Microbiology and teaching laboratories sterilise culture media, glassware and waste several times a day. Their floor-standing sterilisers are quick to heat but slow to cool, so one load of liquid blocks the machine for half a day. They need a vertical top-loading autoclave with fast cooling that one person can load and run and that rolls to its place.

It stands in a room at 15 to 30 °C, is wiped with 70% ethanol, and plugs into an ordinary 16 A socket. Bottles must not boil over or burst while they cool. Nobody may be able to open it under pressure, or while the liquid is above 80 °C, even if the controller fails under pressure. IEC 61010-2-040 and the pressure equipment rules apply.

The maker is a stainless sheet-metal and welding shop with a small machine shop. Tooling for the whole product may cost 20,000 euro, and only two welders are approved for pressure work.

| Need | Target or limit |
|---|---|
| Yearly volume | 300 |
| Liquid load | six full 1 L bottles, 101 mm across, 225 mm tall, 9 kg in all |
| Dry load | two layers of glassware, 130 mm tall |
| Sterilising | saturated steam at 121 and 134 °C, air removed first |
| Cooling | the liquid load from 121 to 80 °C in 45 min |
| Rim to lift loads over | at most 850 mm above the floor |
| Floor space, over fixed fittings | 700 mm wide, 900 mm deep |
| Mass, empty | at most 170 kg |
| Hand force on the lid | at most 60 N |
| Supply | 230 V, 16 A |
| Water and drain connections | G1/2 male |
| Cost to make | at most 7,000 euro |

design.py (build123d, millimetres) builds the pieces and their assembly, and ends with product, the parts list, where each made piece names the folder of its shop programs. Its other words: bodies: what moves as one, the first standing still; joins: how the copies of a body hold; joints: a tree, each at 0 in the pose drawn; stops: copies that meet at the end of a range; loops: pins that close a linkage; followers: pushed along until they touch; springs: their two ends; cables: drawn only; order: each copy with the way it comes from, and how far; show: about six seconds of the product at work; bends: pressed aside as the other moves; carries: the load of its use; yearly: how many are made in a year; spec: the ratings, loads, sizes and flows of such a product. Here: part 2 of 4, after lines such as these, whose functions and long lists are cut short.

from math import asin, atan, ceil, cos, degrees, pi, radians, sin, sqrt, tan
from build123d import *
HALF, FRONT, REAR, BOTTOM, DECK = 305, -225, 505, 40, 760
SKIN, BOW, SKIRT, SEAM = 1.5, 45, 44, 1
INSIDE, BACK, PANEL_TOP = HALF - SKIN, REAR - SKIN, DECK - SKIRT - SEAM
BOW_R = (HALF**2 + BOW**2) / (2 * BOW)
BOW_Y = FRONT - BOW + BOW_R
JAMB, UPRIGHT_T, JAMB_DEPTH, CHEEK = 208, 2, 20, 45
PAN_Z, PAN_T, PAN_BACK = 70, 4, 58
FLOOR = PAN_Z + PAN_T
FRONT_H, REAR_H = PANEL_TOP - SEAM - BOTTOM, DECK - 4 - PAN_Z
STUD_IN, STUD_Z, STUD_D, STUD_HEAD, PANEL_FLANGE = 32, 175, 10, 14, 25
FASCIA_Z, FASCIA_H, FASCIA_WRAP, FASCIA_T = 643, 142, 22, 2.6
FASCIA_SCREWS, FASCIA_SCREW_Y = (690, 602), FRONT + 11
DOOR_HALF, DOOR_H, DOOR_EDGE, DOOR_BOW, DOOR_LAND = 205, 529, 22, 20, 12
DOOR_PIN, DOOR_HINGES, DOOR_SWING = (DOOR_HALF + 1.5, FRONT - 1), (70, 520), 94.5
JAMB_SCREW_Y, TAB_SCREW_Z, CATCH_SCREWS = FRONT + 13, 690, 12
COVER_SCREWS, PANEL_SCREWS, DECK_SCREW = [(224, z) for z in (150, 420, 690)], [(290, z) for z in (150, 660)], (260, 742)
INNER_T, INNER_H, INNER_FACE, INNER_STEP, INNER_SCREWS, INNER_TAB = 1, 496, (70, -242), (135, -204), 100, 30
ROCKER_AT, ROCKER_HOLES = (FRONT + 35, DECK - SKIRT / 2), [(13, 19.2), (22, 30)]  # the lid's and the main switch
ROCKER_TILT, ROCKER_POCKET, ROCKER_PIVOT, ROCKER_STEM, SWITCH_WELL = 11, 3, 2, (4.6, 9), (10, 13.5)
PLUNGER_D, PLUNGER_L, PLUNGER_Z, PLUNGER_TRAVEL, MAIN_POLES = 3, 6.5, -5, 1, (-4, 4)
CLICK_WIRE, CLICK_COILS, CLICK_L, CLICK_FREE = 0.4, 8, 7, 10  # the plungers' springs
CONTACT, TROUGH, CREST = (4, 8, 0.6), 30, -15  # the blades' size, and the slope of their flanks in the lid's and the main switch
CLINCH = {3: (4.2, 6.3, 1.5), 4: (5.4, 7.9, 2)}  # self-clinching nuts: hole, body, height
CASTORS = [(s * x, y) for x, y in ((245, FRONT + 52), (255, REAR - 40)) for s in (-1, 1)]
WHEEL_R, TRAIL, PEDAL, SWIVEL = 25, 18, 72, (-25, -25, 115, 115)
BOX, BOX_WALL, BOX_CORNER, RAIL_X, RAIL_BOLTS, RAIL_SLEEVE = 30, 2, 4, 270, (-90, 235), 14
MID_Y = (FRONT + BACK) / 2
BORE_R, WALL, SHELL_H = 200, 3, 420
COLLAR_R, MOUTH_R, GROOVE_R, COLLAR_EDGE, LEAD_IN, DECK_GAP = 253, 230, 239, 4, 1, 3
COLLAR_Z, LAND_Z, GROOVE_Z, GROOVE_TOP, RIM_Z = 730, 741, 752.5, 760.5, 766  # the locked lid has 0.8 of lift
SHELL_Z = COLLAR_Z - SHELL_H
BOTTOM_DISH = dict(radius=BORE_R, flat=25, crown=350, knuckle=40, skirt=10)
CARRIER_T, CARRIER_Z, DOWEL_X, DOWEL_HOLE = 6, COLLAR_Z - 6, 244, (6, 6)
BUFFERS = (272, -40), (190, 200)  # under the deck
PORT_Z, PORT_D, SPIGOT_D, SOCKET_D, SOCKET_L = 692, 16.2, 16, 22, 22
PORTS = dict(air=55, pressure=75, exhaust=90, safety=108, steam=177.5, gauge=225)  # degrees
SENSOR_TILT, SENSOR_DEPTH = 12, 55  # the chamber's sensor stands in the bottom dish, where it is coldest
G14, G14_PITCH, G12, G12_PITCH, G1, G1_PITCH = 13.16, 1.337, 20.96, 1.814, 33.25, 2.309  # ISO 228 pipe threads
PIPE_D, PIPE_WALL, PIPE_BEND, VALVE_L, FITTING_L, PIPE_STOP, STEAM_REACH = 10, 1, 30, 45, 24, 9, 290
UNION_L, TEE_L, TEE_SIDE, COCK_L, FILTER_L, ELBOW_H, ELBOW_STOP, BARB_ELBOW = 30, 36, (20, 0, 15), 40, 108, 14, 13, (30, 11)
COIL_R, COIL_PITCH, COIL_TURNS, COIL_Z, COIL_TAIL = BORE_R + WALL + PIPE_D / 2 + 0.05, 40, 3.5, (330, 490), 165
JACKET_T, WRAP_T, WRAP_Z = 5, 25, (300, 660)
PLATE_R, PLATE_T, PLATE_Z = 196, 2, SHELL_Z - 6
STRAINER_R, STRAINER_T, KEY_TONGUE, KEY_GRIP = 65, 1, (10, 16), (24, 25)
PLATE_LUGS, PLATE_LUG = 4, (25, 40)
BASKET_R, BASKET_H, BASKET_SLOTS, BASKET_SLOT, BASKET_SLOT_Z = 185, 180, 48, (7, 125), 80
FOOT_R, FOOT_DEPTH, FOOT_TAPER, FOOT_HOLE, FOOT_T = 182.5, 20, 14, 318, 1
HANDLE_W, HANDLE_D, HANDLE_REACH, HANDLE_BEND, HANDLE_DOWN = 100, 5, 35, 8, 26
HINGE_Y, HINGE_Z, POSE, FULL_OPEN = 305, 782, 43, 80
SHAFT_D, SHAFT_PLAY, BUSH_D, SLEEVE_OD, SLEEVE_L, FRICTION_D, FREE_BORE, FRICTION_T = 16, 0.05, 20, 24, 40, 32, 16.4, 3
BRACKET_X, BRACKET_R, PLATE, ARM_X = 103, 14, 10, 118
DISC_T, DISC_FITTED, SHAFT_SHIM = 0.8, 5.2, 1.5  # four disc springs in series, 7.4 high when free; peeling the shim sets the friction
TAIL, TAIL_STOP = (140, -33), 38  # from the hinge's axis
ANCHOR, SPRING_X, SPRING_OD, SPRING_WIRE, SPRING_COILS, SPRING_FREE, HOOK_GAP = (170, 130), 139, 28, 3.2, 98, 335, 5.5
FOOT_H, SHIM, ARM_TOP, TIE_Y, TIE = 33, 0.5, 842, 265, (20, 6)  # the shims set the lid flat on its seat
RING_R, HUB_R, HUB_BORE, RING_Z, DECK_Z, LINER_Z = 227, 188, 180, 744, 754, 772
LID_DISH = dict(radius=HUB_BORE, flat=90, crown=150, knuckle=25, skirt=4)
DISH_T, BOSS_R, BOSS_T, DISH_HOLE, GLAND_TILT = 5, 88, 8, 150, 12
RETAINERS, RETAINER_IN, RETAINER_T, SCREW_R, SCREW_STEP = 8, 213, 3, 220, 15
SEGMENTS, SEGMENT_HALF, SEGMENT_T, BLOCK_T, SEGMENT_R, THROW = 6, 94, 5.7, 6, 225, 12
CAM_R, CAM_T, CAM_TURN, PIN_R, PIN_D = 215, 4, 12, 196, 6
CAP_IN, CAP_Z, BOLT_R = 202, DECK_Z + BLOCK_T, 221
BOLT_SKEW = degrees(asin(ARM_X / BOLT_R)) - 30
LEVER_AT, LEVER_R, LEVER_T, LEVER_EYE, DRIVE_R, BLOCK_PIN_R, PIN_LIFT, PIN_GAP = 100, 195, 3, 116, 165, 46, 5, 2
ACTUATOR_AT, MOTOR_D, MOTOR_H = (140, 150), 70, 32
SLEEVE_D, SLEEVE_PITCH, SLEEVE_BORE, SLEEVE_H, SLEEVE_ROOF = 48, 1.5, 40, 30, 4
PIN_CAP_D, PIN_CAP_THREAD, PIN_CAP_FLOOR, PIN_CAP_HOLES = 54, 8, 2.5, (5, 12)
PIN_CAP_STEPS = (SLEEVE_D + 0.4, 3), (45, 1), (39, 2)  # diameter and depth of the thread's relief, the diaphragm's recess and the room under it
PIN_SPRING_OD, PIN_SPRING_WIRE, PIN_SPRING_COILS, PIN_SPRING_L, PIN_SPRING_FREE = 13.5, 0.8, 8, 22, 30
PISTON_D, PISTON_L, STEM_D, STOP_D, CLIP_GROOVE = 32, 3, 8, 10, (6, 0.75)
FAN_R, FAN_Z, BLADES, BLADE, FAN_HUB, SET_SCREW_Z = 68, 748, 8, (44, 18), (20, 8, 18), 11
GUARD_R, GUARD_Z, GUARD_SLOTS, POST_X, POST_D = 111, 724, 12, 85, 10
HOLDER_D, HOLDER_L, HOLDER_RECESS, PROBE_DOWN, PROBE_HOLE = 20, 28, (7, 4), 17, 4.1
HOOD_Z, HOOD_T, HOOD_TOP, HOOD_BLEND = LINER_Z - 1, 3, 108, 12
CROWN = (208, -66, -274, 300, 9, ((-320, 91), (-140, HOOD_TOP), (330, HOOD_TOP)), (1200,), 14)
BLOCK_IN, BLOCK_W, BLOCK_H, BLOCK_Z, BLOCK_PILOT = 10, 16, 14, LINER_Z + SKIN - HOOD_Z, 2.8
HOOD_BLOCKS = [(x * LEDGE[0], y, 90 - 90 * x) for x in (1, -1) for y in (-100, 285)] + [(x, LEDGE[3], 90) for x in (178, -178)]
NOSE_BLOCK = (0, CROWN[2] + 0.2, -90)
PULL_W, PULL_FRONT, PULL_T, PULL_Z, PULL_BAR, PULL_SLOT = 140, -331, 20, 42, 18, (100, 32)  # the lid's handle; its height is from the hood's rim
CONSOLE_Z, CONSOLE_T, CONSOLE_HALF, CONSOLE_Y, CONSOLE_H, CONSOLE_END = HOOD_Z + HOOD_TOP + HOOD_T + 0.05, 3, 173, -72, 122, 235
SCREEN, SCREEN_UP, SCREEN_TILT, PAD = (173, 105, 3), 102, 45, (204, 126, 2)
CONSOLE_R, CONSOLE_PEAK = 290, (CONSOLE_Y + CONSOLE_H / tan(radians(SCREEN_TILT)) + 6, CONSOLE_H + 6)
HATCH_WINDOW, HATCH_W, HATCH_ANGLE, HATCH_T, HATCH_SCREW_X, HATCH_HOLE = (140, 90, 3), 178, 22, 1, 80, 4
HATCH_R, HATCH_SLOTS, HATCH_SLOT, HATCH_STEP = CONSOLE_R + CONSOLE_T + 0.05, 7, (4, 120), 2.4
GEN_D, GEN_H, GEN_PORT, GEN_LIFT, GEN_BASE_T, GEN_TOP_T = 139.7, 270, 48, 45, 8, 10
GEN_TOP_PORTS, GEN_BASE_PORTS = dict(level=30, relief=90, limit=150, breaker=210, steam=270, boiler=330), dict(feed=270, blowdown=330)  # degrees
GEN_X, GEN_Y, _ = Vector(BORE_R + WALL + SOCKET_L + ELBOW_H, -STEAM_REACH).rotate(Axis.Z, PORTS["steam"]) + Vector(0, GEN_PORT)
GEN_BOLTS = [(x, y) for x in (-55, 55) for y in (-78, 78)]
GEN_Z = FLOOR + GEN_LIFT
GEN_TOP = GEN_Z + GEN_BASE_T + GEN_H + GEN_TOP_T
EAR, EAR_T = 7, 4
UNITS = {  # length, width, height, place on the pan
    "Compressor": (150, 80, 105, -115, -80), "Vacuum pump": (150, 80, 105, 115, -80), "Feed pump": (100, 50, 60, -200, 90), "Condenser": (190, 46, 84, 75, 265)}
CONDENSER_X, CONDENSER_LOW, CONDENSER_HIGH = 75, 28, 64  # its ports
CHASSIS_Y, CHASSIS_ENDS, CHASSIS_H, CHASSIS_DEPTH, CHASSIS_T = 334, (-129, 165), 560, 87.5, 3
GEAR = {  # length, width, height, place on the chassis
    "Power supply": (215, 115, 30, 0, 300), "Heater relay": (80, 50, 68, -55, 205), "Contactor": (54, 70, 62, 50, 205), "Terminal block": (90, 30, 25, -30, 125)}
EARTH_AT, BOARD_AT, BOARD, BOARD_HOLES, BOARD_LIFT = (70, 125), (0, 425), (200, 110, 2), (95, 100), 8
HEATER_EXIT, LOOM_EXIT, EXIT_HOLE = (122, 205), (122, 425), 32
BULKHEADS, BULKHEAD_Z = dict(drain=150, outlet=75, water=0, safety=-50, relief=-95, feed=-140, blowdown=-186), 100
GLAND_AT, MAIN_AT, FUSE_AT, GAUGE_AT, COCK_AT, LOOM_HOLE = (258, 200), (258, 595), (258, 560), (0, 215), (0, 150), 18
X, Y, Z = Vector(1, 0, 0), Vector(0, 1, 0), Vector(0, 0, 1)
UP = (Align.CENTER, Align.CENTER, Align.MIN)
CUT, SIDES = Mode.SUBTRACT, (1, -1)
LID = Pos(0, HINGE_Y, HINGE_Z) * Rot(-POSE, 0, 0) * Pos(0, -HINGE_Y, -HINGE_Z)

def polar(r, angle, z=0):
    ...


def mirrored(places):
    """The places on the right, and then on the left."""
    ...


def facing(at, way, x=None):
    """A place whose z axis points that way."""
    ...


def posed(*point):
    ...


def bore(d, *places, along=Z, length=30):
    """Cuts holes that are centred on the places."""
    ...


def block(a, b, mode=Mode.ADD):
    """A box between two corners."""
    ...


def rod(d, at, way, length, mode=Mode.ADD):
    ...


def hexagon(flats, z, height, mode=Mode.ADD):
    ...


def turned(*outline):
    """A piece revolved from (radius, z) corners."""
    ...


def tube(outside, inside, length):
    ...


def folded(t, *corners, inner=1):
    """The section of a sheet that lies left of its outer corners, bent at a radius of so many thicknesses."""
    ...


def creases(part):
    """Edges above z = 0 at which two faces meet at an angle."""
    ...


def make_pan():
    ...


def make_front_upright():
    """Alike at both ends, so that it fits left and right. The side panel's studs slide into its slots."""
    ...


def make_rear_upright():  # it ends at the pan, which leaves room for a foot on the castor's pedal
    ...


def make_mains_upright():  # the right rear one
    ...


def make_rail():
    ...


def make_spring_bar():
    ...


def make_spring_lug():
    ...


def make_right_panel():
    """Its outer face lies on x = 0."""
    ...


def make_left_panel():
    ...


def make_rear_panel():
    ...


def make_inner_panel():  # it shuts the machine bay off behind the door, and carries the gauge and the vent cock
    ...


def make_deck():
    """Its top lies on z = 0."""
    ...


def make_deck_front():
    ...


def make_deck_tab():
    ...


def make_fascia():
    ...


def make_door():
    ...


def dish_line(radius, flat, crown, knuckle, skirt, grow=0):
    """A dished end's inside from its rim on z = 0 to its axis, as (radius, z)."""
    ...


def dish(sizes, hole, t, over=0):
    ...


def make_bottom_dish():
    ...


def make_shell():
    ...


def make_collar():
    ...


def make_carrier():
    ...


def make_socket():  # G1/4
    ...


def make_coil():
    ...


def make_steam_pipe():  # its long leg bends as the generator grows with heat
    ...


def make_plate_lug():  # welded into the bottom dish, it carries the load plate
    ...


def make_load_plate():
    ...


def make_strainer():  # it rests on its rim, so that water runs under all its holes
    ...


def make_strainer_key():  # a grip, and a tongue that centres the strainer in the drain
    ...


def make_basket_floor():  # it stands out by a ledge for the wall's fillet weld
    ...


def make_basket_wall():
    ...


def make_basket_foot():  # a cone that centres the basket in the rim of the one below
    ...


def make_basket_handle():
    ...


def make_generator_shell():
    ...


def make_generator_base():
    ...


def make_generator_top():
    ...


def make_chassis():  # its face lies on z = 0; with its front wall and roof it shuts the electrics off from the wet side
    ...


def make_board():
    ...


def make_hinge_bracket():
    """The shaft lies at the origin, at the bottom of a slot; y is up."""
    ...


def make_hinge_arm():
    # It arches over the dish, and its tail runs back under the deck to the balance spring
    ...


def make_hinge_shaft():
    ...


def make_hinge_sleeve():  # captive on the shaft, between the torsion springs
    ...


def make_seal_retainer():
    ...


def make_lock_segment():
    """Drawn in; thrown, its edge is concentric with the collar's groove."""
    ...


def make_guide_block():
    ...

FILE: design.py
def make_lid_handle():  # its underside lies on z = 0, and its back follows the hood's nose
    lean = radians(CROWN[4])
    foot = CROWN[0] + HOOD_T / cos(lean)
    with BuildPart() as p:
        with BuildSketch():
            with Locations((0, PULL_FRONT + 60)):
                RectangleRounded(PULL_W, 120, 18)
            with Locations((0, PULL_FRONT + PULL_BAR + PULL_SLOT[1] / 2)):
                RectangleRounded(*PULL_SLOT, 12, mode=CUT)
        extrude(amount=PULL_T)
        levels = p.edges().group_by(Axis.Z)
        fillet([*levels[0], *levels[-1]], 4)
        with Locations((0, CROWN[1], -PULL_Z)):
            Cone(foot, foot - HOOD_TOP * tan(lean), HOOD_TOP, align=UP, mode=CUT)
    return p.part


def console_body(grow):
    with BuildPart() as p:
        with BuildSketch(Plane.YZ):
            with BuildLine():
                Polyline((CONSOLE_END, 0), (CONSOLE_Y, 0), CONSOLE_PEAK)
                RadiusArc(CONSOLE_PEAK, (CONSOLE_END, 0), CONSOLE_R)
            make_face()
            if grow:
                offset(amount=grow, kind=Kind.INTERSECTION)
        extrude(amount=200, both=True)
        with BuildSketch(Plane.XZ) as s:
            Polygon((-CONSOLE_HALF, 0), (CONSOLE_HALF, 0), (CONSOLE_HALF - 75, 150), (75 - CONSOLE_HALF, 150), align=None)
            if grow:
                offset(amount=grow, kind=Kind.INTERSECTION)
        extrude(amount=300, both=True, mode=Mode.INTERSECT)
        split(bisect_by=Plane.XY)
        fillet(creases(p.part), 12 + grow)
        with BuildSketch(SCREEN_FACE.offset(grow)):
            RectangleRounded(PAD[0] + grow / 2, PAD[1] + grow / 2, 14 + grow / 4)
        extrude(amount=PAD[2], taper=60)
    return p.part


def make_console():
    with BuildPart() as p:
        add(console_body(CONSOLE_T))
        add(console_body(0), mode=CUT)
        with BuildSketch(SCREEN_FACE):
            RectangleRounded(*SCREEN)
        extrude(amount=10, mode=CUT)
        with BuildSketch(HATCH_FACE):
            RectangleRounded(*HATCH_WINDOW)
            with Locations((HATCH_SCREW_X, 0), (-HATCH_SCREW_X, 0)):
                Circle(HATCH_HOLE / 2)
        extrude(amount=6, both=True, mode=CUT)
    return p.part


def make_console_hatch():  # it vents the hood; under it the actuator's pin is unscrewed and the cam lever pushed back by hand
    with BuildPart() as p:
        with BuildSketch(Plane.XZ):
            with Locations((HATCH_R, 0)):
                Rectangle(HATCH_T, HATCH_W, align=(Align.MIN, Align.CENTER))
        revolve(axis=Axis.Z, revolution_arc=HATCH_ANGLE)
        with PolarLocations(HATCH_R, HATCH_SLOTS, (HATCH_ANGLE - (HATCH_SLOTS - 1) * HATCH_STEP) / 2, HATCH_SLOTS * HATCH_STEP):
            Box(10, *HATCH_SLOT, mode=CUT)
        bore(HATCH_HOLE, *[polar(HATCH_R, HATCH_ANGLE / 2, side * HATCH_SCREW_X) for side in SIDES], along=polar(1, HATCH_ANGLE / 2))
    return p.part


# ---------------------------------------------------------------- bought parts

def make_screw(d, length, head="cap"):
    across, high = {"cap": (1.5 * d + 1, d), "button": (min(1.9 * d, 14), 0.55 * d), "sunk": (2.24 * d, 0), "hex": (1.75 * d, 0.7 * d), "pan": (6.6, 2.9)}[head]
    r = across / 2
    crown = {"button": [(r, 0), (r, 0.08 * d), (0.85 * r, 0.5 * high), (0.4 * r, high)], "sunk": [(r, 0)]}.get(head, [(r, 0), (r, high)])
    with BuildPart() as p:
        add(turned((0, -length), (d / 2, -length), (d / 2, d / 2 - r if head == "sunk" else 0), *crown, (0, high)))
        if head == "hex":
            hexagon(across, 0, high)
        else:
            hexagon(0.62 * d, high - 0.4 * d, d, CUT)
    return p.part


def make_nut(d, flats, high):
    with BuildPart() as p:
        hexagon(flats, 0, high)
        bore(d, (0, 0))
    return p.part


def make_lock_nut(d, flats, high):  # ISO 7040
    with BuildPart() as p:
        hexagon(flats, 0, high)
        rod(0.9 * flats, (0, 0, high), Z, 0.3 * d)
        bore(d, (0, 0))
    return p.part


def make_clinch_nut(d):
    hole, body, high = CLINCH[d]
    return turned((d / 2, -0.9), (hole / 2, -0.9), (hole / 2, 0), (body / 2, 0), (body / 2, high), (d / 2, high))


def make_shoulder_screw(d, length, thread, reach):  # ISO 7379; it bears on z = 0
    return turned((0, -reach), (thread / 2, -reach), (thread / 2, 0), (d / 2, 0), (d / 2, length), (d / 2 + 2.5, length), (d / 2 + 2.5, length + 5), (0, length + 5))


def make_o_ring(inside, cord):
    with BuildPart() as p:
        Torus((inside + cord) / 2, cord / 2)
    return p.part


def make_belleville_washer():
    high = DISC_FITTED / 4
    disc = turned((15.75, 0), (15.25, 0), (8.15, high - DISC_T), (8.15, high), (8.65, high), (15.75, DISC_T))
    with BuildPart() as p:
        for z, way in ((0, Z), (2 * high, -Z), (2 * high, Z), (4 * high, -Z)):
            add(disc.moved(facing(Z * z, way)))
    return p.part


def make_diaphragm():  # z = 0 on the sleeve's mouth; its rim of 1.2 is squeezed to 1
    with BuildPart() as p:
        with BuildSketch(Plane.XZ):
            add(folded(0.5, (0, 0.5), (16.8, 0.5), (16.8, 4.5), (19.4, 4.5), (19.4, -1)))
            with Locations((19.4, -1)):
                Rectangle(2.9, 1.2, align=Align.MIN)
        revolve(axis=Axis.Z)
    return p.part


def grommet(hole, way, t):
    """In a sheet that lies under z = 0."""
    lip = hole / 2 + 2
    return turned((way / 2, -t - 1.5), (lip, -t - 1.5), (lip, -t), (hole / 2, -t), (hole / 2, 0), (lip, 0), (lip, 1.5), (way / 2, 1.5))


def make_hinge_bush():  # 0.04 tight in the arm
    return turned((SHAFT_D / 2, -2), (13, -2), (13, 0), (BUSH_D / 2 + 0.02, 0), (BUSH_D / 2 + 0.02, PLATE), (SHAFT_D / 2, PLATE))


def make_e_clip():
    with BuildPart() as p:
        add(tube(12, CLIP_GROOVE[0], 0.7))
        block((0, -2.6, 0), (7, 2.6, 1), CUT)
    return p.part


def make_stud(d, length):
    with BuildPart() as p:
        Cylinder(d / 2, length, align=UP)
    return p.part


def make_weld_stud(d, length):
    return turned((0, 0), (STUD_HEAD / 2, 0), (STUD_HEAD / 2, 1.5), (d / 2, 1.5), (d / 2, length), (0, length))


def make_panel_stud():
    neck, head = UPRIGHT_T + 0.2, STUD_D / 2 + 4
    return turned((0, 0), (STUD_D / 2, 0), (STUD_D / 2, neck), (head, neck + 0.5), (head, neck + 2), (0, neck + 2))


def fitting(flats, high, *steps, way=0, thread=G14, reach=10, port=False):
    """A hexagon on a male thread, with (diameter, length) steps above it, a way through and a G1/4 port in its top."""
    with BuildPart() as p:
        rod(thread, (0, 0, 0), -Z, reach)
        hexagon(flats, 0, high)
        for d, length in steps:
            rod(d, (0, 0, high), Z, length)
            high += length
        if way:
            bore(way, (0, 0), length=300)
        if port:
            rod(G14, (0, 0, high), -Z, 12, CUT)
    return p.part


def elbow(height, d, length, way):
    """A male G1/4 under a block, with a branch along x at that height."""
    with BuildPart() as p:
        rod(G14, (0, 0, 0), -Z, 10)
        Box(20, 20, height + 10, align=UP)
        rod(d, (0, 0, height), X, length)
        rod(way, (0, 0, height + way / 2), -Z, 40, CUT)
        rod(way, (0, 0, height), X, length, CUT)
    return p.part


def make_tube_elbow():
    with BuildPart() as p:
        add(elbow(ELBOW_H, 19, ELBOW_STOP + 15, 8))
        rod(PIPE_D, (ELBOW_STOP, 0, ELBOW_H), X, 20, CUT)
    return p.part


def make_coil_elbow():  # the tube ends on z = 0
    length, height = BARB_ELBOW
    with BuildPart() as p:
        rod(19, (0, 0, -12), Z, height + 20)
        rod(9, (0, 0, height), X, length)
        rod(PIPE_D, (0, 0, 0), -Z, 12, CUT)
        rod(8, (0, 0, 0), Z, height + 4, CUT)
        rod(6, (0, 0, height), X, length, CUT)
    return p.part


def make_tee():
    with BuildPart() as p:
        add(elbow(TEE_SIDE[2], 19, TEE_SIDE[0], 8))
        rod(19, (0, 0, TEE_L), -Z, 14)
        bore(8, (0, 0), length=2 * TEE_L)
        rod(G14, (0, 0, TEE_L), -Z, 12, CUT)
        rod(G14, TEE_SIDE, -X, 12, CUT)
    return p.part


def spindle(at, way):
    """The slotted end of a ball valve's spindle."""
    rod(7, at, way, 4)
    with Locations(facing(Vector(at) + way * 4, way)):
        Box(8, 1.2, 3, mode=CUT)


def make_drain_cock():
    with BuildPart() as p:
        add(fitting(19, COCK_L, port=True))
        spindle((0, 9.5, COCK_L / 2), Y)
    return p.part


def make_vent_cock():
    with BuildPart() as p:
        block((-25, -11, -24), (25, 11, 0))
        rod(12, (0, 0, 0), Z, 9)
        spindle((0, 0, 9), Z)
        for side in SIDES:
            rod(9, (side * 15, 0, 0), -Z, 42)
    return p.part


def make_hose_tee():
    with BuildPart() as p:
        add(fitting(17, 7, (9, 34)))
        rod(9, (0, 0, 15), X, 26)
        bore(6, (0, 0), length=100)
        rod(6, (0, 0, 15), X, 26, CUT)
    return p.part


def make_tube_fitting():
    with BuildPart() as p:
        add(fitting(19, 8, (15, 4), (19, FITTING_L - 12), way=8))
        rod(PIPE_D, (0, 0, PIPE_STOP), Z, 20, CUT)
    return p.part


def make_solenoid_valve():
    with BuildPart() as p:
        add(fitting(24, VALVE_L, way=8, port=True))
        block((10, -14, 8), (50, 14, 38))
    return p.part


def make_safety_valve():
    with BuildPart() as p:
        add(fitting(22, 10, (20, 60), (10, 8)))
        rod(13, (0, 0, 22), X, 27)
        rod(10, (13, 0, 22), X, 14, CUT)
        rod(8, (0, 0, -10), Z, 20, CUT)
    return p.part


def make_heater():
    with BuildPart() as p:
        add(fitting(41, 14, (40, 55), thread=G1, reach=16))
        rod(26, (0, 0, 0), -Z, GEN_H - 10)
    return p.part


def probe(d, length, *head):
    with BuildPart() as p:
        add(fitting(19, 8, head))
        rod(d, (0, 0, 0), -Z, length)
    return p.part


def unit(length, width, high):
    """A casing with a fixing ear at each end."""
    with BuildPart() as p:
        Box(length, width, high, align=UP)
        Box(length + 4 * EAR, 20, EAR_T, align=UP)
        bore(4.5, (length / 2 + EAR, 0), (-length / 2 - EAR, 0))
    return p.part


def make_pump(length, width, high):
    with BuildPart() as p:
        add(unit(length, width, 8))
        rod(width - 10, (-length / 2, 0, width / 2), X, 0.6 * length)
        block((0.1 * length, -width / 2 + 4, 0), (length / 2, width / 2 - 4, high))
        for x in (0.2, 0.4):
            rod(8, (x * length, 0, high - 10), Y, width / 2 + 12)
    return p.part


def make_condenser(length, width, high):
    # Steam enters high at the front and leaves low at the rear; the water's nozzles are both at the rear
    with BuildPart() as p:
        add(unit(length, width, high))
        for side, steam, water in ((-1, CONDENSER_HIGH, CONDENSER_LOW), (1, CONDENSER_LOW, CONDENSER_HIGH)):
            rod(G14, (side * CONDENSER_X, side * width / 2, steam), -Y * side, 12, CUT)
            rod(9, (side * CONDENSER_X, width / 2, water), Y, 18)
    return p.part


def make_insulation():
    (low, top), coil, shell = WRAP_Z, COIL_R + PIPE_D / 2, COIL_R - PIPE_D / 2
    with BuildPart() as p:
        add(turned((coil, low), (coil + WRAP_T, low), (coil + WRAP_T, top), (shell, top), (shell, top - 20), (coil, top - 20)))
        for end in COIL_ENDS:
            rod(PIPE_D + 2, end, -Y, COIL_TAIL, CUT)
    return p.part


def make_bottom_jacket():
    with BuildPart() as p:
        add(dish(BOTTOM_DISH, SOCKET_D + 4, JACKET_T, WALL))
        bore(SOCKET_D + 12, SENSOR_SEAT, along=SENSOR_WAY)
    return p.part


def make_lid_jacket():  # over dish and boss; the arms pinch it
    low, edge = BOSS_Z - LINER_Z, BOSS_R + 3
    with BuildPart() as p:
        add(dish(LID_DISH, 2 * edge, JACKET_T, DISH_T))
        rod(2 * (edge + JACKET_T), (0, 0, low + 1), Z, BOSS_T + JACKET_T - 1)
        rod(2 * edge, (0, 0, low), Z, BOSS_T, CUT)
        bore(MOTOR_D + 2, (0, 0, low))
        bore(SPIGOT_D + 6, BLOCK_PIN + Z * low)
        bore(SOCKET_D + 4, GLAND_SEAT, along=GLAND_WAY)
    return p.part


def make_switch(width, height, sheet=SKIN):
    w, h = width / 2, height / 2
    with BuildPart() as p:
        block((-w - 1, -h - 0.9, 0), (w + 1, h + 0.9, 2))
        block((-w, -h, -15), (w, h, 0))
        block((-3, -h - 0.5, -4), (3, h + 0.5, -sheet))
        block((1.3 - w, 1.4 - h, -ROCKER_POCKET), (w - 1.3, h - 1.4, 2), CUT)
        block((1.3 - w, -SWITCH_WELL[0] / 2, -SWITCH_WELL[1]), (w - 1.3, SWITCH_WELL[0] / 2, 0), CUT)
        bore(ROCKER_PIVOT, (0, 0), along=X, length=width - 0.8)
    return p.part


def make_rocker(width, height, poles=(0,)):
    """It tilts on two pivots until it meets the pocket's floor; a stem for each pole holds a spring and a plunger."""
    end, keel = height / 2 - 2.3, -ROCKER_POCKET / cos(radians(ROCKER_TILT))
    heel = keel + end * tan(radians(ROCKER_TILT))
    with BuildPart() as p:
        with BuildSketch(Plane.YZ):
            Polygon((-end, heel), (0, keel), (end, heel), (end, 4.5), (0, 3.5), (-end, 4.5), align=None)
        extrude(amount=width / 2 - 1.4, both=True)
        Cylinder((ROCKER_PIVOT - 0.05) / 2, width - 1, rotation=(0, 90, 0))
        for x in poles:
            rod(ROCKER_STEM[0], (x, 0, 0), -Z, ROCKER_STEM[1])
            rod(PLUNGER_D + 0.1, (x, 0, PLUNGER_Z + CLICK_L), -Z, CLICK_L + PLUNGER_L, CUT)
    return p.part


def make_rocker_plunger():  # z = 0 at the rocker's pivot
    with BuildPart() as p:
        rod(PLUNGER_D, (0, 0, PLUNGER_Z), -Z, PLUNGER_L - PLUNGER_D / 2)
        with Locations((0, 0, PLUNGER_NOSE)):
            Sphere(PLUNGER_D / 2)
    return p.part


def make_rocker_spring(length):
    return tube(PLUNGER_D, PLUNGER_D - 2 * CLICK_WIRE, length)


def make_contact_blade(slope):
    # On its middle terminal; a trough centres the plunger, a crest throws it to either side. Its own tilt onto the contacts is left out
    (width, length, t), floor = CONTACT, -SWITCH_WELL[1]
    middle, rise = PLUNGER_NOSE - PLUNGER_D / 2 / cos(radians(slope)), tan(radians(slope))
    end = middle + rise * length / 2
    with BuildPart() as p:
        with BuildSketch(Plane.YZ):
            Polygon((0, middle), (0, floor), (t, floor), (t, middle + rise * t - t), (length / 2, end - t), (length / 2, end), align=None)
            mirror(about=Plane.YZ)
        extrude(amount=width / 2, both=True)
    return p.part


def make_castor_body(brake=False):
    with BuildPart() as p:
        if brake:
            block((TRAIL + 15, -8.5, 31), (PEDAL, 8.5, 36))
            block((TRAIL + WHEEL_R + 3, -15, 31), (PEDAL, 15, 36))
        rod(WHEEL_R * 2 - 6, (TRAIL, -8.5, WHEEL_R), Y, 17)
        block((-13, -8.5, WHEEL_R), (TRAIL, 8.5, 54))
        rod(28, (0, 0, 52), Z, PAN_Z - 55)
        bore(8, (TRAIL, 0, WHEEL_R), along=Y)
        rod(10, (0, 0, PAN_Z), -Z, 28, CUT)
    return p.part


def make_castor_wheels():
    with BuildPart() as p:
        for side in (1, -1):
            rod(2 * WHEEL_R, Z * side * 9, Z * side, 15)
        fillet(p.edges().filter_by(GeomType.CIRCLE), 3)
        Cylinder(3.95, 20)
        for side in SIDES:  # the hub's disc lies back from the tread, round a small cap
            add(tube(2 * WHEEL_R - 8, 10, 1).moved(facing(Z * side * 24, -Z * side)), mode=CUT)
    return p.part


def make_castor_stem():
    return turned((0, -28), (4.95, -28), (4.95, -3), (14, -3), (14, 0), (5, 0), (5, 20), (0, 20))


def make_hinge_leaf(way):
    """Half a weld-on butt hinge about z: the fixed leaf (1) has the end knuckles and the pin, the door's leaf (-1) the middle one."""
    with BuildPart() as p:
        Cylinder(2.5, 40)
        block((way * 0.3, 0, -20), (way * 1.5, way * 16, 20))
        for z, length in ([(-10, 20)] if way > 0 else [(-20, 10), (10, 10)]):
            rod(7, (0, 0, z), Z, length, CUT)
        Cylinder(1.2 if way > 0 else 1.25, 40, mode=Mode.ADD if way > 0 else CUT)
    return p.part


def make_door_catch():
    with BuildPart() as p:
        block((0, -8, -20), (4, 7, 20))
        block((0, -8, -6), (15, 7, 6))
        bore(4.5, (0, 0, CATCH_SCREWS), (0, 0, -CATCH_SCREWS), along=X)
    return p.part


def make_door_strike():
    with BuildPart() as p:
        with BuildSketch():
            add(folded(1, (12, 0), (0, 0), (0, -20)))
        extrude(amount=6, both=True)
    return p.part


def make_fan_drive():
    return turned((4.05, -20), (10, -20), (10, 0), (MOTOR_D / 2, 0), (MOTOR_D / 2, MOTOR_H), (0, MOTOR_H), (0, 10), (4.05, 10))


def make_fan_shaft():
    with BuildPart() as p:
        rod(7.98, (0, 0, 10), -Z, BOSS_Z + BOSS_T + 10 - FAN_Z)
        block((3.4, -4, FAN_Z - BOSS_Z - BOSS_T), (4, 4, FAN_Z + 20 - BOSS_Z - BOSS_T), CUT)
    return p.part


def make_actuator():
    """Its rear eye lies at the origin, and it points along x."""
    with BuildPart() as p:
        rod(16, (0, 0, 0), Z, 12)
        block((0, -6, 0), (14, 6, 12))
        block((14, -14, 0), (125, 14, 26))
        block((14, 14, 0), (90, 40, 26))
        bore(6.1, (0, 0))
        rod(10.1, (125, 0, 6), -X, 80, CUT)
    return p.part


def make_actuator_rod():
    """Its eye lies at the origin."""
    with BuildPart() as p:
        rod(14, (0, 0, 0), Z, 12)
        rod(10, (0, 0, 6), -X, REACH[0] - 45)
        bore(6.1, (0, 0))
    return p.part


def make_display():
    with BuildPart() as p:
        with BuildSketch():
            RectangleRounded(*SCREEN)
            offset(amount=-0.5)
        extrude(amount=CONSOLE_T)
        block((-SCREEN[0] / 2 - 8, -SCREEN[1] / 2 - 5, -1.5), (SCREEN[0] / 2 + 8, SCREEN[1] / 2 + 5, 0))
        block((-80, -46, -16), (80, 46, 0))
    return p.part


# ---------------------------------------------------------------- places worked out from the sizes

BOW_ANGLE = degrees(asin(HALF / BOW_R))
FASCIA_LIP, FASCIA_TRIM = FASCIA_H / 2 - 8, ((HALF + 5, FASCIA_WRAP + 0.5), (100, 40))  # cut back for the uprights and the vessel
FASCIA_HOLES = [Vector(side * HALF, z - FASCIA_Z, FRONT + FASCIA_WRAP - FASCIA_SCREW_Y) for side in (1, -1) for z in FASCIA_SCREWS]
LOOM_AT = (-144, HINGE_Y + 14)
PLUNGER_NOSE = PLUNGER_Z - PLUNGER_L + PLUNGER_D / 2
PLUNGER_OUT = PLUNGER_NOSE * (1 - cos(radians(CREST)) / cos(radians(CREST - ROCKER_TILT)))  # with the main switch off or on
PAN_SCREWS = [(x + side * (length / 2 + EAR), y) for length, _, _, x, y in UNITS.values() for side in (1, -1)]
GEAR_SCREWS = [(x + side * (length / 2 + EAR), y) for length, _, _, x, y in GEAR.values() for side in (1, -1)]

BOARD_SCREWS = [(BOARD_AT[0] + i * BOARD_HOLES[0], BOARD_AT[1] + j * BOARD_HOLES[1] / 2) for i in (1, 0, -1) for j in (1, -1)]
REAR_NUTS = [*COVER_SCREWS, *PANEL_SCREWS, DECK_SCREW]
INNER_SCREW_Z = [BOTTOM + FRONT_H / 2 + side * INNER_SCREWS for side in SIDES]
CARRIER_BOLTS = [(x, y) for x in (RAIL_X, -RAIL_X) for y in RAIL_BOLTS]
STUDS = [(FRONT + STUD_IN, BOTTOM + FRONT_H / 2 + side * STUD_Z) for side in SIDES]
SUMP_Z = SHELL_Z - (dish_line(**BOTTOM_DISH) @ 1).Y
STRAINER_Z = SUMP_Z + BOTTOM_DISH["crown"] - sqrt(BOTTOM_DISH["crown"] ** 2 - (STRAINER_R - BOTTOM_DISH["flat"]) ** 2)
SENSOR_WAY = Z.rotate(Axis.Y, SENSOR_TILT)
SENSOR_SEAT = Vector(BOTTOM_DISH["flat"], 0, SHELL_Z - SUMP_Z - BOTTOM_DISH["crown"]) + SENSOR_WAY * (BOTTOM_DISH["crown"] + WALL)
COIL_ENDS = [Vector(x, COIL_TAIL, z + rise) for z in COIL_Z for x, rise in ((-COIL_R, 0), (COIL_R, COIL_PITCH * COIL_TURNS))]
BASKET_Z = [PLATE_Z + PLATE_T + FOOT_DEPTH + k * BASKET_H for k in range(2)]
HANDLE_X = sqrt((BASKET_R - SKIN - HANDLE_D / 2) ** 2 - (HANDLE_W / 2) ** 2)
STEAM_RISE, STEAM_RUN = PORT_Z - GEN_TOP - UNION_L - VALVE_L - PIPE_STOP, STEAM_REACH - ELBOW_STOP
DOME = (dish_line(**LID_DISH) @ 1).Y
BOSS_Z, POST_L = LINER_Z + DOME + DISH_T, LINER_Z + DOME - GUARD_Z - SKIN
PIN_TOP, PISTON_Z = ARM_TOP - PIN_GAP - BOSS_Z, -SLEEVE_ROOF - PIN_SPRING_L
PIN_CAP_SEAT, PIN_CAP_H = PIN_CAP_THREAD + PIN_CAP_STEPS[0][1], PIN_CAP_THREAD + sum(deep for _, deep in PIN_CAP_STEPS) + PIN_CAP_FLOOR
GLAND_WAY = Z.rotate(Axis.X, GLAND_TILT)
GLAND_SEAT = Vector(0, -LID_DISH["flat"], DOME - LID_DISH["crown"]) + GLAND_WAY * (LID_DISH["crown"] + DISH_T)
SEGMENT_AT = [30 + 360 / SEGMENTS * k for k in range(SEGMENTS)]
LID_BOLTS = [polar(BOLT_R, angle + 30 + skew) for angle in SEGMENT_AT for skew in (BOLT_SKEW, -BOLT_SKEW)]
ARM_BOLTS = [b for b in LID_BOLTS if abs(abs(b.X) - ARM_X) < 1]
RETAINER_SCREWS = [polar(SCREW_R, SCREW_STEP * k) for k in range(3 * RETAINERS)]
HOOD_SCREWS = [Vector(x, y) - polar(BLOCK_IN, angle) for x, y, angle in (*HOOD_BLOCKS, NOSE_BLOCK)]
LEVER_Z = ARM_TOP + LEVER_T
BLOCK_PIN = polar(BLOCK_PIN_R, LEVER_AT + CAM_TURN)
ACTUATOR_EYE, ROD_EYE = Vector(*ACTUATOR_AT, LEVER_Z), polar(DRIVE_R, LEVER_AT, LEVER_Z)
REACH = [(polar(DRIVE_R, LEVER_AT + turn, LEVER_Z) - ACTUATOR_EYE).length for turn in (0, CAM_TURN)]
TAIL_PIN = posed(0, HINGE_Y + TAIL[0], HINGE_Z + TAIL[1])
ANCHOR_PIN = Vector(0, *ANCHOR)
SPRING_WAY, SPRING_L = (TAIL_PIN - ANCHOR_PIN).normalized(), (TAIL_PIN - ANCHOR_PIN).length - 2 * HOOK_GAP
SCREEN_FACE = Plane(Pos(0, CONSOLE_Y) * Rot(SCREEN_TILT, 0, 0) * Pos(0, SCREEN_UP))
HATCH_TILT, HATCH_AT = degrees(atan(CONSOLE_PEAK[1] / (CONSOLE_END - CONSOLE_PEAK[0]))), RadiusArc(CONSOLE_PEAK, (CONSOLE_END, 0), CONSOLE_R) @ 0.5
HATCH_FACE = Plane(Pos(0, HATCH_AT.X, HATCH_AT.Y) * Rot(-HATCH_TILT, 0, 0))

FLIP, QUARTER = Rot(180, 0, 0), Rot(0, 0, 90)
SWIVELS = [Pos(*at) * Rot(0, 0, turn) for at, turn in zip(CASTORS, SWIVEL)]
AXLES = [place * facing((TRAIL, 0, WHEEL_R), Y) for place in SWIVELS]
GEN, SUMP = Pos(GEN_X, GEN_Y), Pos(0, 0, SHELL_Z) * FLIP
GEN_PORTS = {name: GEN * Rot(0, 0, angle) * Pos(GEN_PORT, 0, GEN_TOP) for name, angle in GEN_TOP_PORTS.items()}
GEN_PORTS["relief"] *= Rot(0, 0, -90)  # its outlet points to the middle of the cabinet, where the hose has room to bend
SOCKETS = {name: facing(polar(BORE_R + WALL, angle, PORT_Z), polar(1, angle), -Z) for name, angle in PORTS.items()}
SOCKETS |= dict(drain=facing((0, 0, SUMP_Z - WALL), -Z, Y), sensor=SUMP * facing(SENSOR_SEAT, SENSOR_WAY), probe=LID * facing(GLAND_SEAT + Z * LINER_Z, GLAND_WAY))
PORT = {name: place * Pos(0, 0, SOCKET_L) for name, place in SOCKETS.items()}
CHASSIS = facing((JAMB + UPRIGHT_T + CHASSIS_T, CHASSIS_Y, FLOOR), X, Y)
INNER_WALL, CONDENSER = facing((0, INNER_FACE[1], 0), -Y, X), Pos(*UNITS["Condenser"][3:], FLOOR)
PAN_WALL = {name: facing((x, BACK - PAN_T, BULKHEAD_Z), -Y, Z) for name, x in BULKHEADS.items()}
INLET = {name: place * Pos(0, 0, 16) for name, place in PAN_WALL.items()}
RUN, SIDE = Pos(0, 0, TEE_L), facing(TEE_SIDE, X, Y)  # a tee's two ports
UNIONS, TEES = [GEN_PORTS["steam"], PORT["air"]], [PORT["drain"], INLET["water"], INLET["drain"]]
VALVES = dict(steam=UNIONS[0] * Pos(0, 0, UNION_L), air=UNIONS[1] * Pos(0, 0, UNION_L), drain=TEES[0] * SIDE * QUARTER,
              exhaust=PORT["exhaust"] * Pos(0, 0, FILTER_L) * Rot(0, 0, -90), water=TEES[1] * SIDE, feed=INLET["feed"], condenser=TEES[1] * RUN)
OUTLET = {name: place * Pos(0, 0, VALVE_L) for name, place in VALVES.items()}
BARBS = {name: OUTLET[name] for name in ("drain", "water", "feed", "condenser")} | {"blowdown": INLET["blowdown"] * Pos(0, 0, COCK_L)}
ELBOWS = {name: GEN * facing(polar(GEN_PORT, angle, GEN_Z), -Z, way) for (name, angle), way in zip(GEN_BASE_PORTS.items(), (-Y, Y))}
ELBOWS |= dict(gauge=PORT["gauge"] * Rot(0, 0, -90), exhaust=OUTLET["exhaust"] * QUARTER, vent=TEES[0] * RUN * Rot(0, 0, 180))
HOSE_TEES = dict(hot=CONDENSER * facing((-CONDENSER_X, -UNITS["Condenser"][1] / 2, CONDENSER_HIGH), -Y, Z),
                 cold=CONDENSER * facing((CONDENSER_X, UNITS["Condenser"][1] / 2, CONDENSER_LOW), Y, -X), outlet=INLET["outlet"], drain=TEES[2] * SIDE * Rot(0, 0, 90))
COIL_ELBOWS = [facing(end, Y, way) for end, way in zip(COIL_ENDS, (-Z, -X, X, X - Z))]
EARTHS = [CHASSIS * Pos(*EARTH_AT), Pos(250, 400, FLOOR)]
GLANDS = [facing((GLAND_AT[0], BACK, GLAND_AT[1]), Y), CHASSIS * Pos(*HEATER_EXIT, -CHASSIS_T) * FLIP]
SWITCHES = [facing((-HALF, *ROCKER_AT), -X, -Y), facing((MAIN_AT[0], BACK, MAIN_AT[1]), Y, -X)]
MAIN_OFF = SWITCHES[1] * Rot(ROCKER_TILT, 0, 0)
FUSE, GAUGE, COCK = facing((FUSE_AT[0], BACK, FUSE_AT[1]), Y, -X), INNER_WALL * Pos(*GAUGE_AT), INNER_WALL * Pos(*COCK_AT, -INNER_T)
CONSOLE = LID * Pos(0, 0, CONSOLE_Z)
HATCH = CONSOLE * Location(HATCH_FACE)
HATCH_BLOCKS = [HATCH * Rot(0, 0, turn) * Pos(HATCH_SCREW_X + BLOCK_IN, 0, BLOCK_Z - BLOCK_W**2 / (8 * CONSOLE_R)) * FLIP for turn in (0, 180)]
CATCH = Pos(-JAMB, JAMB_SCREW_Y, BOTTOM + FRONT_H / 2)
UPRIGHT_NUTS = [  # behind the screws at the rear, the deck's tabs, the inner panel and the catch
    *[facing((x, BACK - UPRIGHT_T, z), -Y) for x, z in mirrored(REAR_NUTS)],
    *[facing((s * (JAMB + UPRIGHT_T), JAMB_SCREW_Y, z), X * s) for s in SIDES for z in (TAB_SCREW_Z, *INNER_SCREW_Z)],
    *[CATCH * facing((-UPRIGHT_T, 0, s * CATCH_SCREWS), -X) for s in SIDES]]
FASCIA_NUTS = [facing((s * (INSIDE - UPRIGHT_T), FASCIA_SCREW_Y, z), -X * s) for s in SIDES for z in FASCIA_SCREWS]
PROBE_AT = (0, -HOLDER_D / 2, GUARD_Z - PROBE_DOWN)


def on_hinge(x, side=1):
    """On the hinge's axis, z outward on that side and y up."""
    return facing((side * x, HINGE_Y, HINGE_Z), X * side, Y * side)


def on_lid(z, at=(0, 0), turn=0):
    return LID * Pos(Vector(at) + Z * z) * Rot(0, 0, turn)


if __name__ == "__main__":
    front_upright, rail, spring_lug, bulkhead = make_front_upright(), make_rail(), make_spring_lug(), fitting(27, 16, way=10, thread=G12, reach=24, port=True)
    socket, valve, safety, deck_tab, barb = make_socket(), make_solenoid_valve(), make_safety_valve(), make_deck_tab(), fitting(17, 7, (9, 18), way=6)
    basket_floor, basket_wall, handle = make_basket_floor(), make_basket_wall(), make_basket_handle()
    bracket, arm, retainer, segment, guide = make_hinge_bracket(), make_hinge_arm(), make_seal_retainer(), make_lock_segment(), make_guide_block()
    m4, m3 = make_screw(4, 8, "button"), make_screw(3, 8, "button")
    assembly = Compound(children=[
        Pos(0, 0, PAN_Z) * make_pan(),  # Pan-1
        *[Pos(s * JAMB, FRONT, BOTTOM + FRONT_H / 2) * Rot(0, 90 - 90 * s, 0) * front_upright for s in SIDES],  # Front upright
        Pos(JAMB, BACK) * Rot(0, 0, 180) * make_mains_upright(),  # Mains upright-1
        Pos(-JAMB, BACK) * Rot(0, 0, 180) * make_rear_upright(),  # Rear upright-1
        *[place * make_clinch_nut(4) for place in UPRIGHT_NUTS],  # Upright nut
        *[place * make_clinch_nut(3) for place in FASCIA_NUTS],  # Fascia nut
        *[Pos(s * RAIL_X, MID_Y, CARRIER_Z - BOX / 2) * rail for s in SIDES],  # Rail
        Pos(0, ANCHOR[0], FLOOR + BOX / 2) * Rot(0, 0, 90) * make_spring_bar(),  # Spring bar-1
        *[facing(ANCHOR_PIN + X * s * ARM_X, X, Y) * spring_lug for s in SIDES],  # Spring lug
        *[Pos(*at, PAN_Z) * make_castor_stem() for at in CASTORS],  # Castor stem
        *[place * make_castor_body() for place in SWIVELS[:2]],  # Castor body
        *[place * make_castor_body(brake=True) for place in SWIVELS[2:]],  # Braked castor body
        *[place * make_castor_wheels() for place in AXLES],  # Castor wheels
        *[Pos(*at, FLOOR) * make_lock_nut(10, 16, 8.4) for at in CASTORS],  # Castor nut
        Pos(HALF, 0) * make_right_panel(),  # Right panel-1
        Pos(-HALF, 0) * make_left_panel(),  # Left panel-1
        *[facing((s * INSIDE, *at), -X * s) * make_panel_stud() for s in SIDES for at in STUDS],  # Panel stud
        *[facing((x, REAR, z), Y) * m4 for x, z in mirrored(PANEL_SCREWS)],  # Panel screw
        facing((0, BACK, 0), -Y, X) * make_rear_panel(),  # Rear panel-1
        *[facing((x, REAR, z), Y) * m4 for x, z in mirrored(COVER_SCREWS)],  # Rear screw
        make_inner_panel(),  # Inner panel-1
        *[facing((s * (JAMB - INNER_T), JAMB_SCREW_Y, z), -X * s) * m4 for s in SIDES for z in INNER_SCREW_Z],  # Inner screw
        Pos(0, 0, DECK) * make_deck(),  # Deck-1
        Pos(0, BOW_Y, DECK) * Rot(0, 0, -90 - BOW_ANGLE) * make_deck_front(),  # Deck front-1
        Pos(0, 0, DECK - SKIN) * tube(2 * (COLLAR_R + DECK_GAP) - 0.05, 2 * COLLAR_R + 0.05, SKIN),  # Deck sealant-1
        *[Pos(s * (JAMB - UPRIGHT_T), JAMB_SCREW_Y, DECK - SKIN) * Rot(0, 0, 90 - 90 * s) * deck_tab for s in SIDES],  # Deck tab
        *[facing((s * (JAMB - UPRIGHT_T), JAMB_SCREW_Y, TAB_SCREW_Z), -X * s) * m4 for s in SIDES],  # Tab screw
        *[facing((x, REAR, z), Y) * m4 for x, z in mirrored([DECK_SCREW])],  # Deck screw
        *[Pos(*at, COLLAR_Z) * make_stud(20, DECK - SKIN - COLLAR_Z) for at in mirrored(BUFFERS)],  # Deck buffer
        facing((0, FRONT + FASCIA_WRAP, FASCIA_Z), -Y, X) * make_fascia(),  # Fascia-1
        *[facing((s * (INSIDE + FASCIA_T + 0.4), FASCIA_SCREW_Y, z), X * s) * m3 for s in SIDES for z in FASCIA_SCREWS],  # Fascia screw
        Pos(0, FRONT, BOTTOM) * make_door(),  # Door-1
        *[Pos(*DOOR_PIN, z) * make_hinge_leaf(1) for z in DOOR_HINGES],  # Jamb leaf
        *[Pos(*DOOR_PIN, z) * make_hinge_leaf(-1) for z in DOOR_HINGES],  # Door leaf
        CATCH * make_door_catch(),  # Door catch-1
        *[CATCH * facing((4, 0, s * CATCH_SCREWS), X) * m4 for s in SIDES],  # Catch screw
        CATCH * Pos(JAMB - DOOR_HALF + SKIN, -8) * make_door_strike(),  # Door strike-1
        SWITCHES[0] * make_switch(*ROCKER_HOLES[0]),  # Lid switch-1
        SWITCHES[0] * make_rocker(*ROCKER_HOLES[0]),  # Lid rocker-1
        SWITCHES[0] * make_rocker_plunger(),  # Lid rocker plunger-1
        SWITCHES[0] * Pos(0, 0, PLUNGER_Z) * make_rocker_spring(CLICK_L),  # Lid rocker spring-1
        SWITCHES[0] * make_contact_blade(TROUGH),  # Lid contact blade-1
        SWITCHES[1] * make_switch(*ROCKER_HOLES[1], UPRIGHT_T),  # Main switch-1
        MAIN_OFF * make_rocker(*ROCKER_HOLES[1], MAIN_POLES),  # Main rocker-1
        *[MAIN_OFF * Pos(x, 0, -PLUNGER_OUT) * make_rocker_plunger() for x in MAIN_POLES],  # Main rocker plunger
        *[MAIN_OFF * Pos(x, 0, PLUNGER_Z - PLUNGER_OUT) * make_rocker_spring(CLICK_L + PLUNGER_OUT) for x in MAIN_POLES],  # Main rocker spring
        *[SWITCHES[1] * Pos(x, 0) * make_contact_blade(CREST) for x in MAIN_POLES],  # Main contact blade

        Pos(0, 0, SHELL_Z) * make_shell(),  # Shell-1
        SUMP * make_bottom_dish(),  # Bottom dish-1
        Pos(0, 0, COLLAR_Z) * make_collar(),  # Collar-1
        Pos(0, 0, CARRIER_Z) * make_carrier(),  # Carrier-1
        *[Pos(s * DOWEL_X, 0, COLLAR_Z - 5) * make_stud(DOWEL_HOLE[0], 10) for s in SIDES],  # Carrier dowel
        *[Pos(*at, COLLAR_Z) * make_screw(8, 50) for at in CARRIER_BOLTS],  # Carrier bolt
        *[Pos(*at, CARRIER_Z - BOX_WALL - BOX) * tube(RAIL_SLEEVE, 8.4, BOX) for at in CARRIER_BOLTS],  # Rail sleeve
        *[Pos(*at, CARRIER_Z - BOX_WALL - BOX) * FLIP * make_lock_nut(8, 13, 6.8) for at in CARRIER_BOLTS],  # Carrier nut
        *[place * socket for place in SOCKETS.values()],  # Socket
        *[Pos(0, 0, z) * Rot(0, 0, 180) * make_coil() for z in COIL_Z],  # Cooling coil
        *[place * make_coil_elbow() for place in COIL_ELBOWS],  # Coil elbow
        make_insulation(),  # Insulation-1
        SUMP * make_bottom_jacket(),  # Bottom jacket-1
        Pos(0, 0, STRAINER_Z) * make_strainer(),  # Strainer-1
        facing((0, 0, STRAINER_Z + STRAINER_T), X, Y) * make_strainer_key(),  # Strainer key-1
        *[place * Pos(0, 0, PLATE_Z - WALL) * make_plate_lug() for place in PolarLocations(0, PLATE_LUGS)],  # Plate lug
        Pos(0, 0, PLATE_Z) * make_load_plate(),  # Load plate-1
        *[Pos(0, 0, z) * basket_floor for z in BASKET_Z],  # Basket floor
        *[Pos(0, 0, z - FOOT_DEPTH) * make_basket_foot() for z in BASKET_Z],  # Basket foot
        *[Pos(0, 0, z + SKIN) * basket_wall for z in BASKET_Z],  # Basket wall
        *[Rot(0, 0, a) * Pos(HANDLE_X, 0, z + BASKET_H - HANDLE_DOWN) * handle for z in BASKET_Z for a in (0, 180)],  # Basket handle

        *[GEN * Pos(*at, FLOOR) * tube(12, 6.6, GEN_LIFT) for at in GEN_BOLTS],  # Generator spacer
        GEN * Pos(0, 0, GEN_Z) * make_generator_base(),  # Generator base-1
        GEN * Pos(0, 0, GEN_Z + GEN_BASE_T) * make_generator_shell(),  # Generator shell-1
        GEN * Pos(0, 0, GEN_TOP - GEN_TOP_T) * make_generator_top(),  # Generator top-1
        *[GEN * Pos(*at, GEN_Z + GEN_BASE_T) * make_screw(6, 65) for at in GEN_BOLTS],  # Generator screw
        *[GEN * Pos(*at, PAN_Z) * FLIP * make_lock_nut(6, 10, 5.2) for at in GEN_BOLTS],  # Generator nut
        GEN * Pos(0, 0, GEN_TOP - GEN_H + 10) * tube(GEN_D + 2 * JACKET_T, GEN_D + 0.05, GEN_H - 25),  # Generator jacket-1
        GEN * Pos(0, 0, GEN_TOP) * make_heater(),  # Heater-1
        GEN_PORTS["relief"] * safety,  # Generator relief valve-1
        GEN_PORTS["level"] * probe(4, 80, 10, 22),  # Level probe-1
        GEN_PORTS["limit"] * fitting(22, 10, (26, 45)),  # Pressure switch-1
        GEN_PORTS["breaker"] * fitting(17, 12, (14, 10)),  # Vacuum breaker-1
        PORT["safety"] * safety,  # Safety valve-1
        *[place * fitting(19, 10, (22, 45)) for place in (PORT["pressure"], GEN_PORTS["boiler"])],  # Pressure sensor
        PORT["sensor"] * probe(6, SOCKET_L + WALL + SENSOR_DEPTH, 12, 25),  # Chamber sensor-1
        *[place * valve for place in VALVES.values()],  # Solenoid valve
        *[place * fitting(19, 8, (26, 14), (19, UNION_L - 22), way=8, port=True) for place in UNIONS],  # Union
        *[place * make_tee() for place in TEES],  # Tee
        OUTLET["steam"] * make_tube_fitting(),  # Tube fitting-1
        PORT["steam"] * Rot(0, 0, -90) * make_tube_elbow(),  # Tube elbow-1
        *[place * barb for place in BARBS.values()],  # Hose barb
        *[place * elbow(BARB_ELBOW[1], 9, BARB_ELBOW[0], 6) for place in ELBOWS.values()],  # Hose elbow
        *[place * make_hose_tee() for place in HOSE_TEES.values()],  # Hose tee
        *[INLET[name] * fitting(17, 7, (13, 20), way=10) for name in ("safety", "relief")],  # Relief barb
        TEES[2] * RUN * fitting(19, 28, (9, 18), way=6),  # Check valve-1
        INLET["blowdown"] * Rot(0, 0, -90) * make_drain_cock(),  # Drain cock-1
        COCK * make_vent_cock(),  # Vent cock-1
        COCK * Pos(0, 0, INNER_T) * make_nut(12, 18, 6),  # Cock nut-1
        OUTLET["air"] * fitting(17, 8, (46, 45), (9, 18), way=6),  # Air filter-1
        PORT["exhaust"] * fitting(22, 8, (50, FILTER_L - 20), (22, 12), way=8, port=True),  # Exhaust filter-1
        GEN * Pos(0, -GEN_PORT, PORT_Z - STEAM_RISE) * Rot(0, 0, PORTS["steam"] - 90) * make_steam_pipe(),  # Steam pipe-1
        Pos(*UNITS["Compressor"][3:], FLOOR) * make_pump(*UNITS["Compressor"][:3]),  # Compressor-1
        Pos(*UNITS["Vacuum pump"][3:], FLOOR) * make_pump(*UNITS["Vacuum pump"][:3]),  # Vacuum pump-1
        Pos(*UNITS["Feed pump"][3:], FLOOR) * make_pump(*UNITS["Feed pump"][:3]),  # Feed pump-1
        CONDENSER * make_condenser(*UNITS["Condenser"][:3]),  # Condenser-1
        *[Pos(*at, FLOOR + EAR_T) * m4 for at in PAN_SCREWS],  # Pan screw
        *[place * QUARTER * bulkhead for place in PAN_WALL.values()],  # Bulkhead
        *[place * Pos(0, 0, -PAN_T) * QUARTER * FLIP * make_nut(G12, 27, 6) for place in PAN_WALL.values()],  # Bulkhead nut
        GAUGE * turned((0, -45), (4.5, -45), (4.5, -28), (31.7, -28), (31.7, 0), (34, 0), (34, 5), (0, 5)),  # Gauge-1
        *[place * fitting(19, 4, (21, 21), way=9, thread=16, reach=8) for place in GLANDS],  # Cord gland
        *[place * Pos(0, 0, -t) * FLIP * make_nut(16, 20, 5) for place, t in zip(GLANDS, (UPRIGHT_T, CHASSIS_T))],  # Gland nut
        FUSE * turned((0, -50), (6.25, -50), (6.25, -5), (6.7, -UPRIGHT_T), (6.25, -UPRIGHT_T), (6.25, 0), (8, 0), (8, 8), (0, 8)),  # Fuse holder-1
        facing((-60, REAR + 110, 18), -X) * turned((0, 0), (7, 0), (18, 30), (18, 50), (0, 50)),  # Mains plug-1

        CHASSIS * make_chassis(),  # Chassis-1
        CHASSIS * Pos(*LOOM_EXIT) * grommet(EXIT_HOLE, EXIT_HOLE - 5, CHASSIS_T),  # Chassis grommet-1
        CHASSIS * Pos(*GEAR["Power supply"][3:]) * unit(*GEAR["Power supply"][:3]),  # Power supply-1
        CHASSIS * Pos(*GEAR["Heater relay"][3:]) * unit(*GEAR["Heater relay"][:3]),  # Heater relay-1
        CHASSIS * Pos(*GEAR["Contactor"][3:]) * unit(*GEAR["Contactor"][:3]),  # Contactor-1
        CHASSIS * Pos(*GEAR["Terminal block"][3:]) * unit(*GEAR["Terminal block"][:3]),  # Terminal block-1
        *[CHASSIS * Pos(*at, EAR_T) * m4 for at in GEAR_SCREWS],  # Gear screw
        *[place * make_weld_stud(4, 11.5) for place in EARTHS],  # Earth stud
        *[place * Pos(0, 0, 1.5) * tube(8, 4.3, 0.5) for place in EARTHS],  # Toothed washer
        *[place * Pos(0, 0, 2) * tube(9, 4.3, 0.8) for place in EARTHS],  # Earth tag
        *[place * Pos(0, 0, 2.8) * make_nut(4, 7, 3.2) for place in EARTHS],  # Earth nut
        *[CHASSIS * Pos(*at) * tube(6, 3.2, BOARD_LIFT) for at in BOARD_SCREWS],  # Board spacer
        CHASSIS * Pos(*BOARD_AT, BOARD_LIFT) * make_board(),  # Control board-1
        *[CHASSIS * Pos(*at, BOARD_LIFT + BOARD[2]) * make_screw(3, 16) for at in BOARD_SCREWS],  # Board screw

        *[on_hinge(s * BRACKET_X) * bracket for s in SIDES],  # Hinge bracket
        on_hinge(0) * make_hinge_shaft(),  # Hinge shaft-1
        *[facing((s * BRACKET_X, HINGE_Y + BRACKET_R - 0.5, HINGE_Z), Y) * turned((0, -8), (1.75, -8), (1.75, -5.3), (2.5, -5.3), (2.5, 0), (0, 0)) for s in SIDES],  # Dog screw
        on_hinge(-SLEEVE_L / 2) * make_hinge_sleeve(),  # Hinge sleeve-1
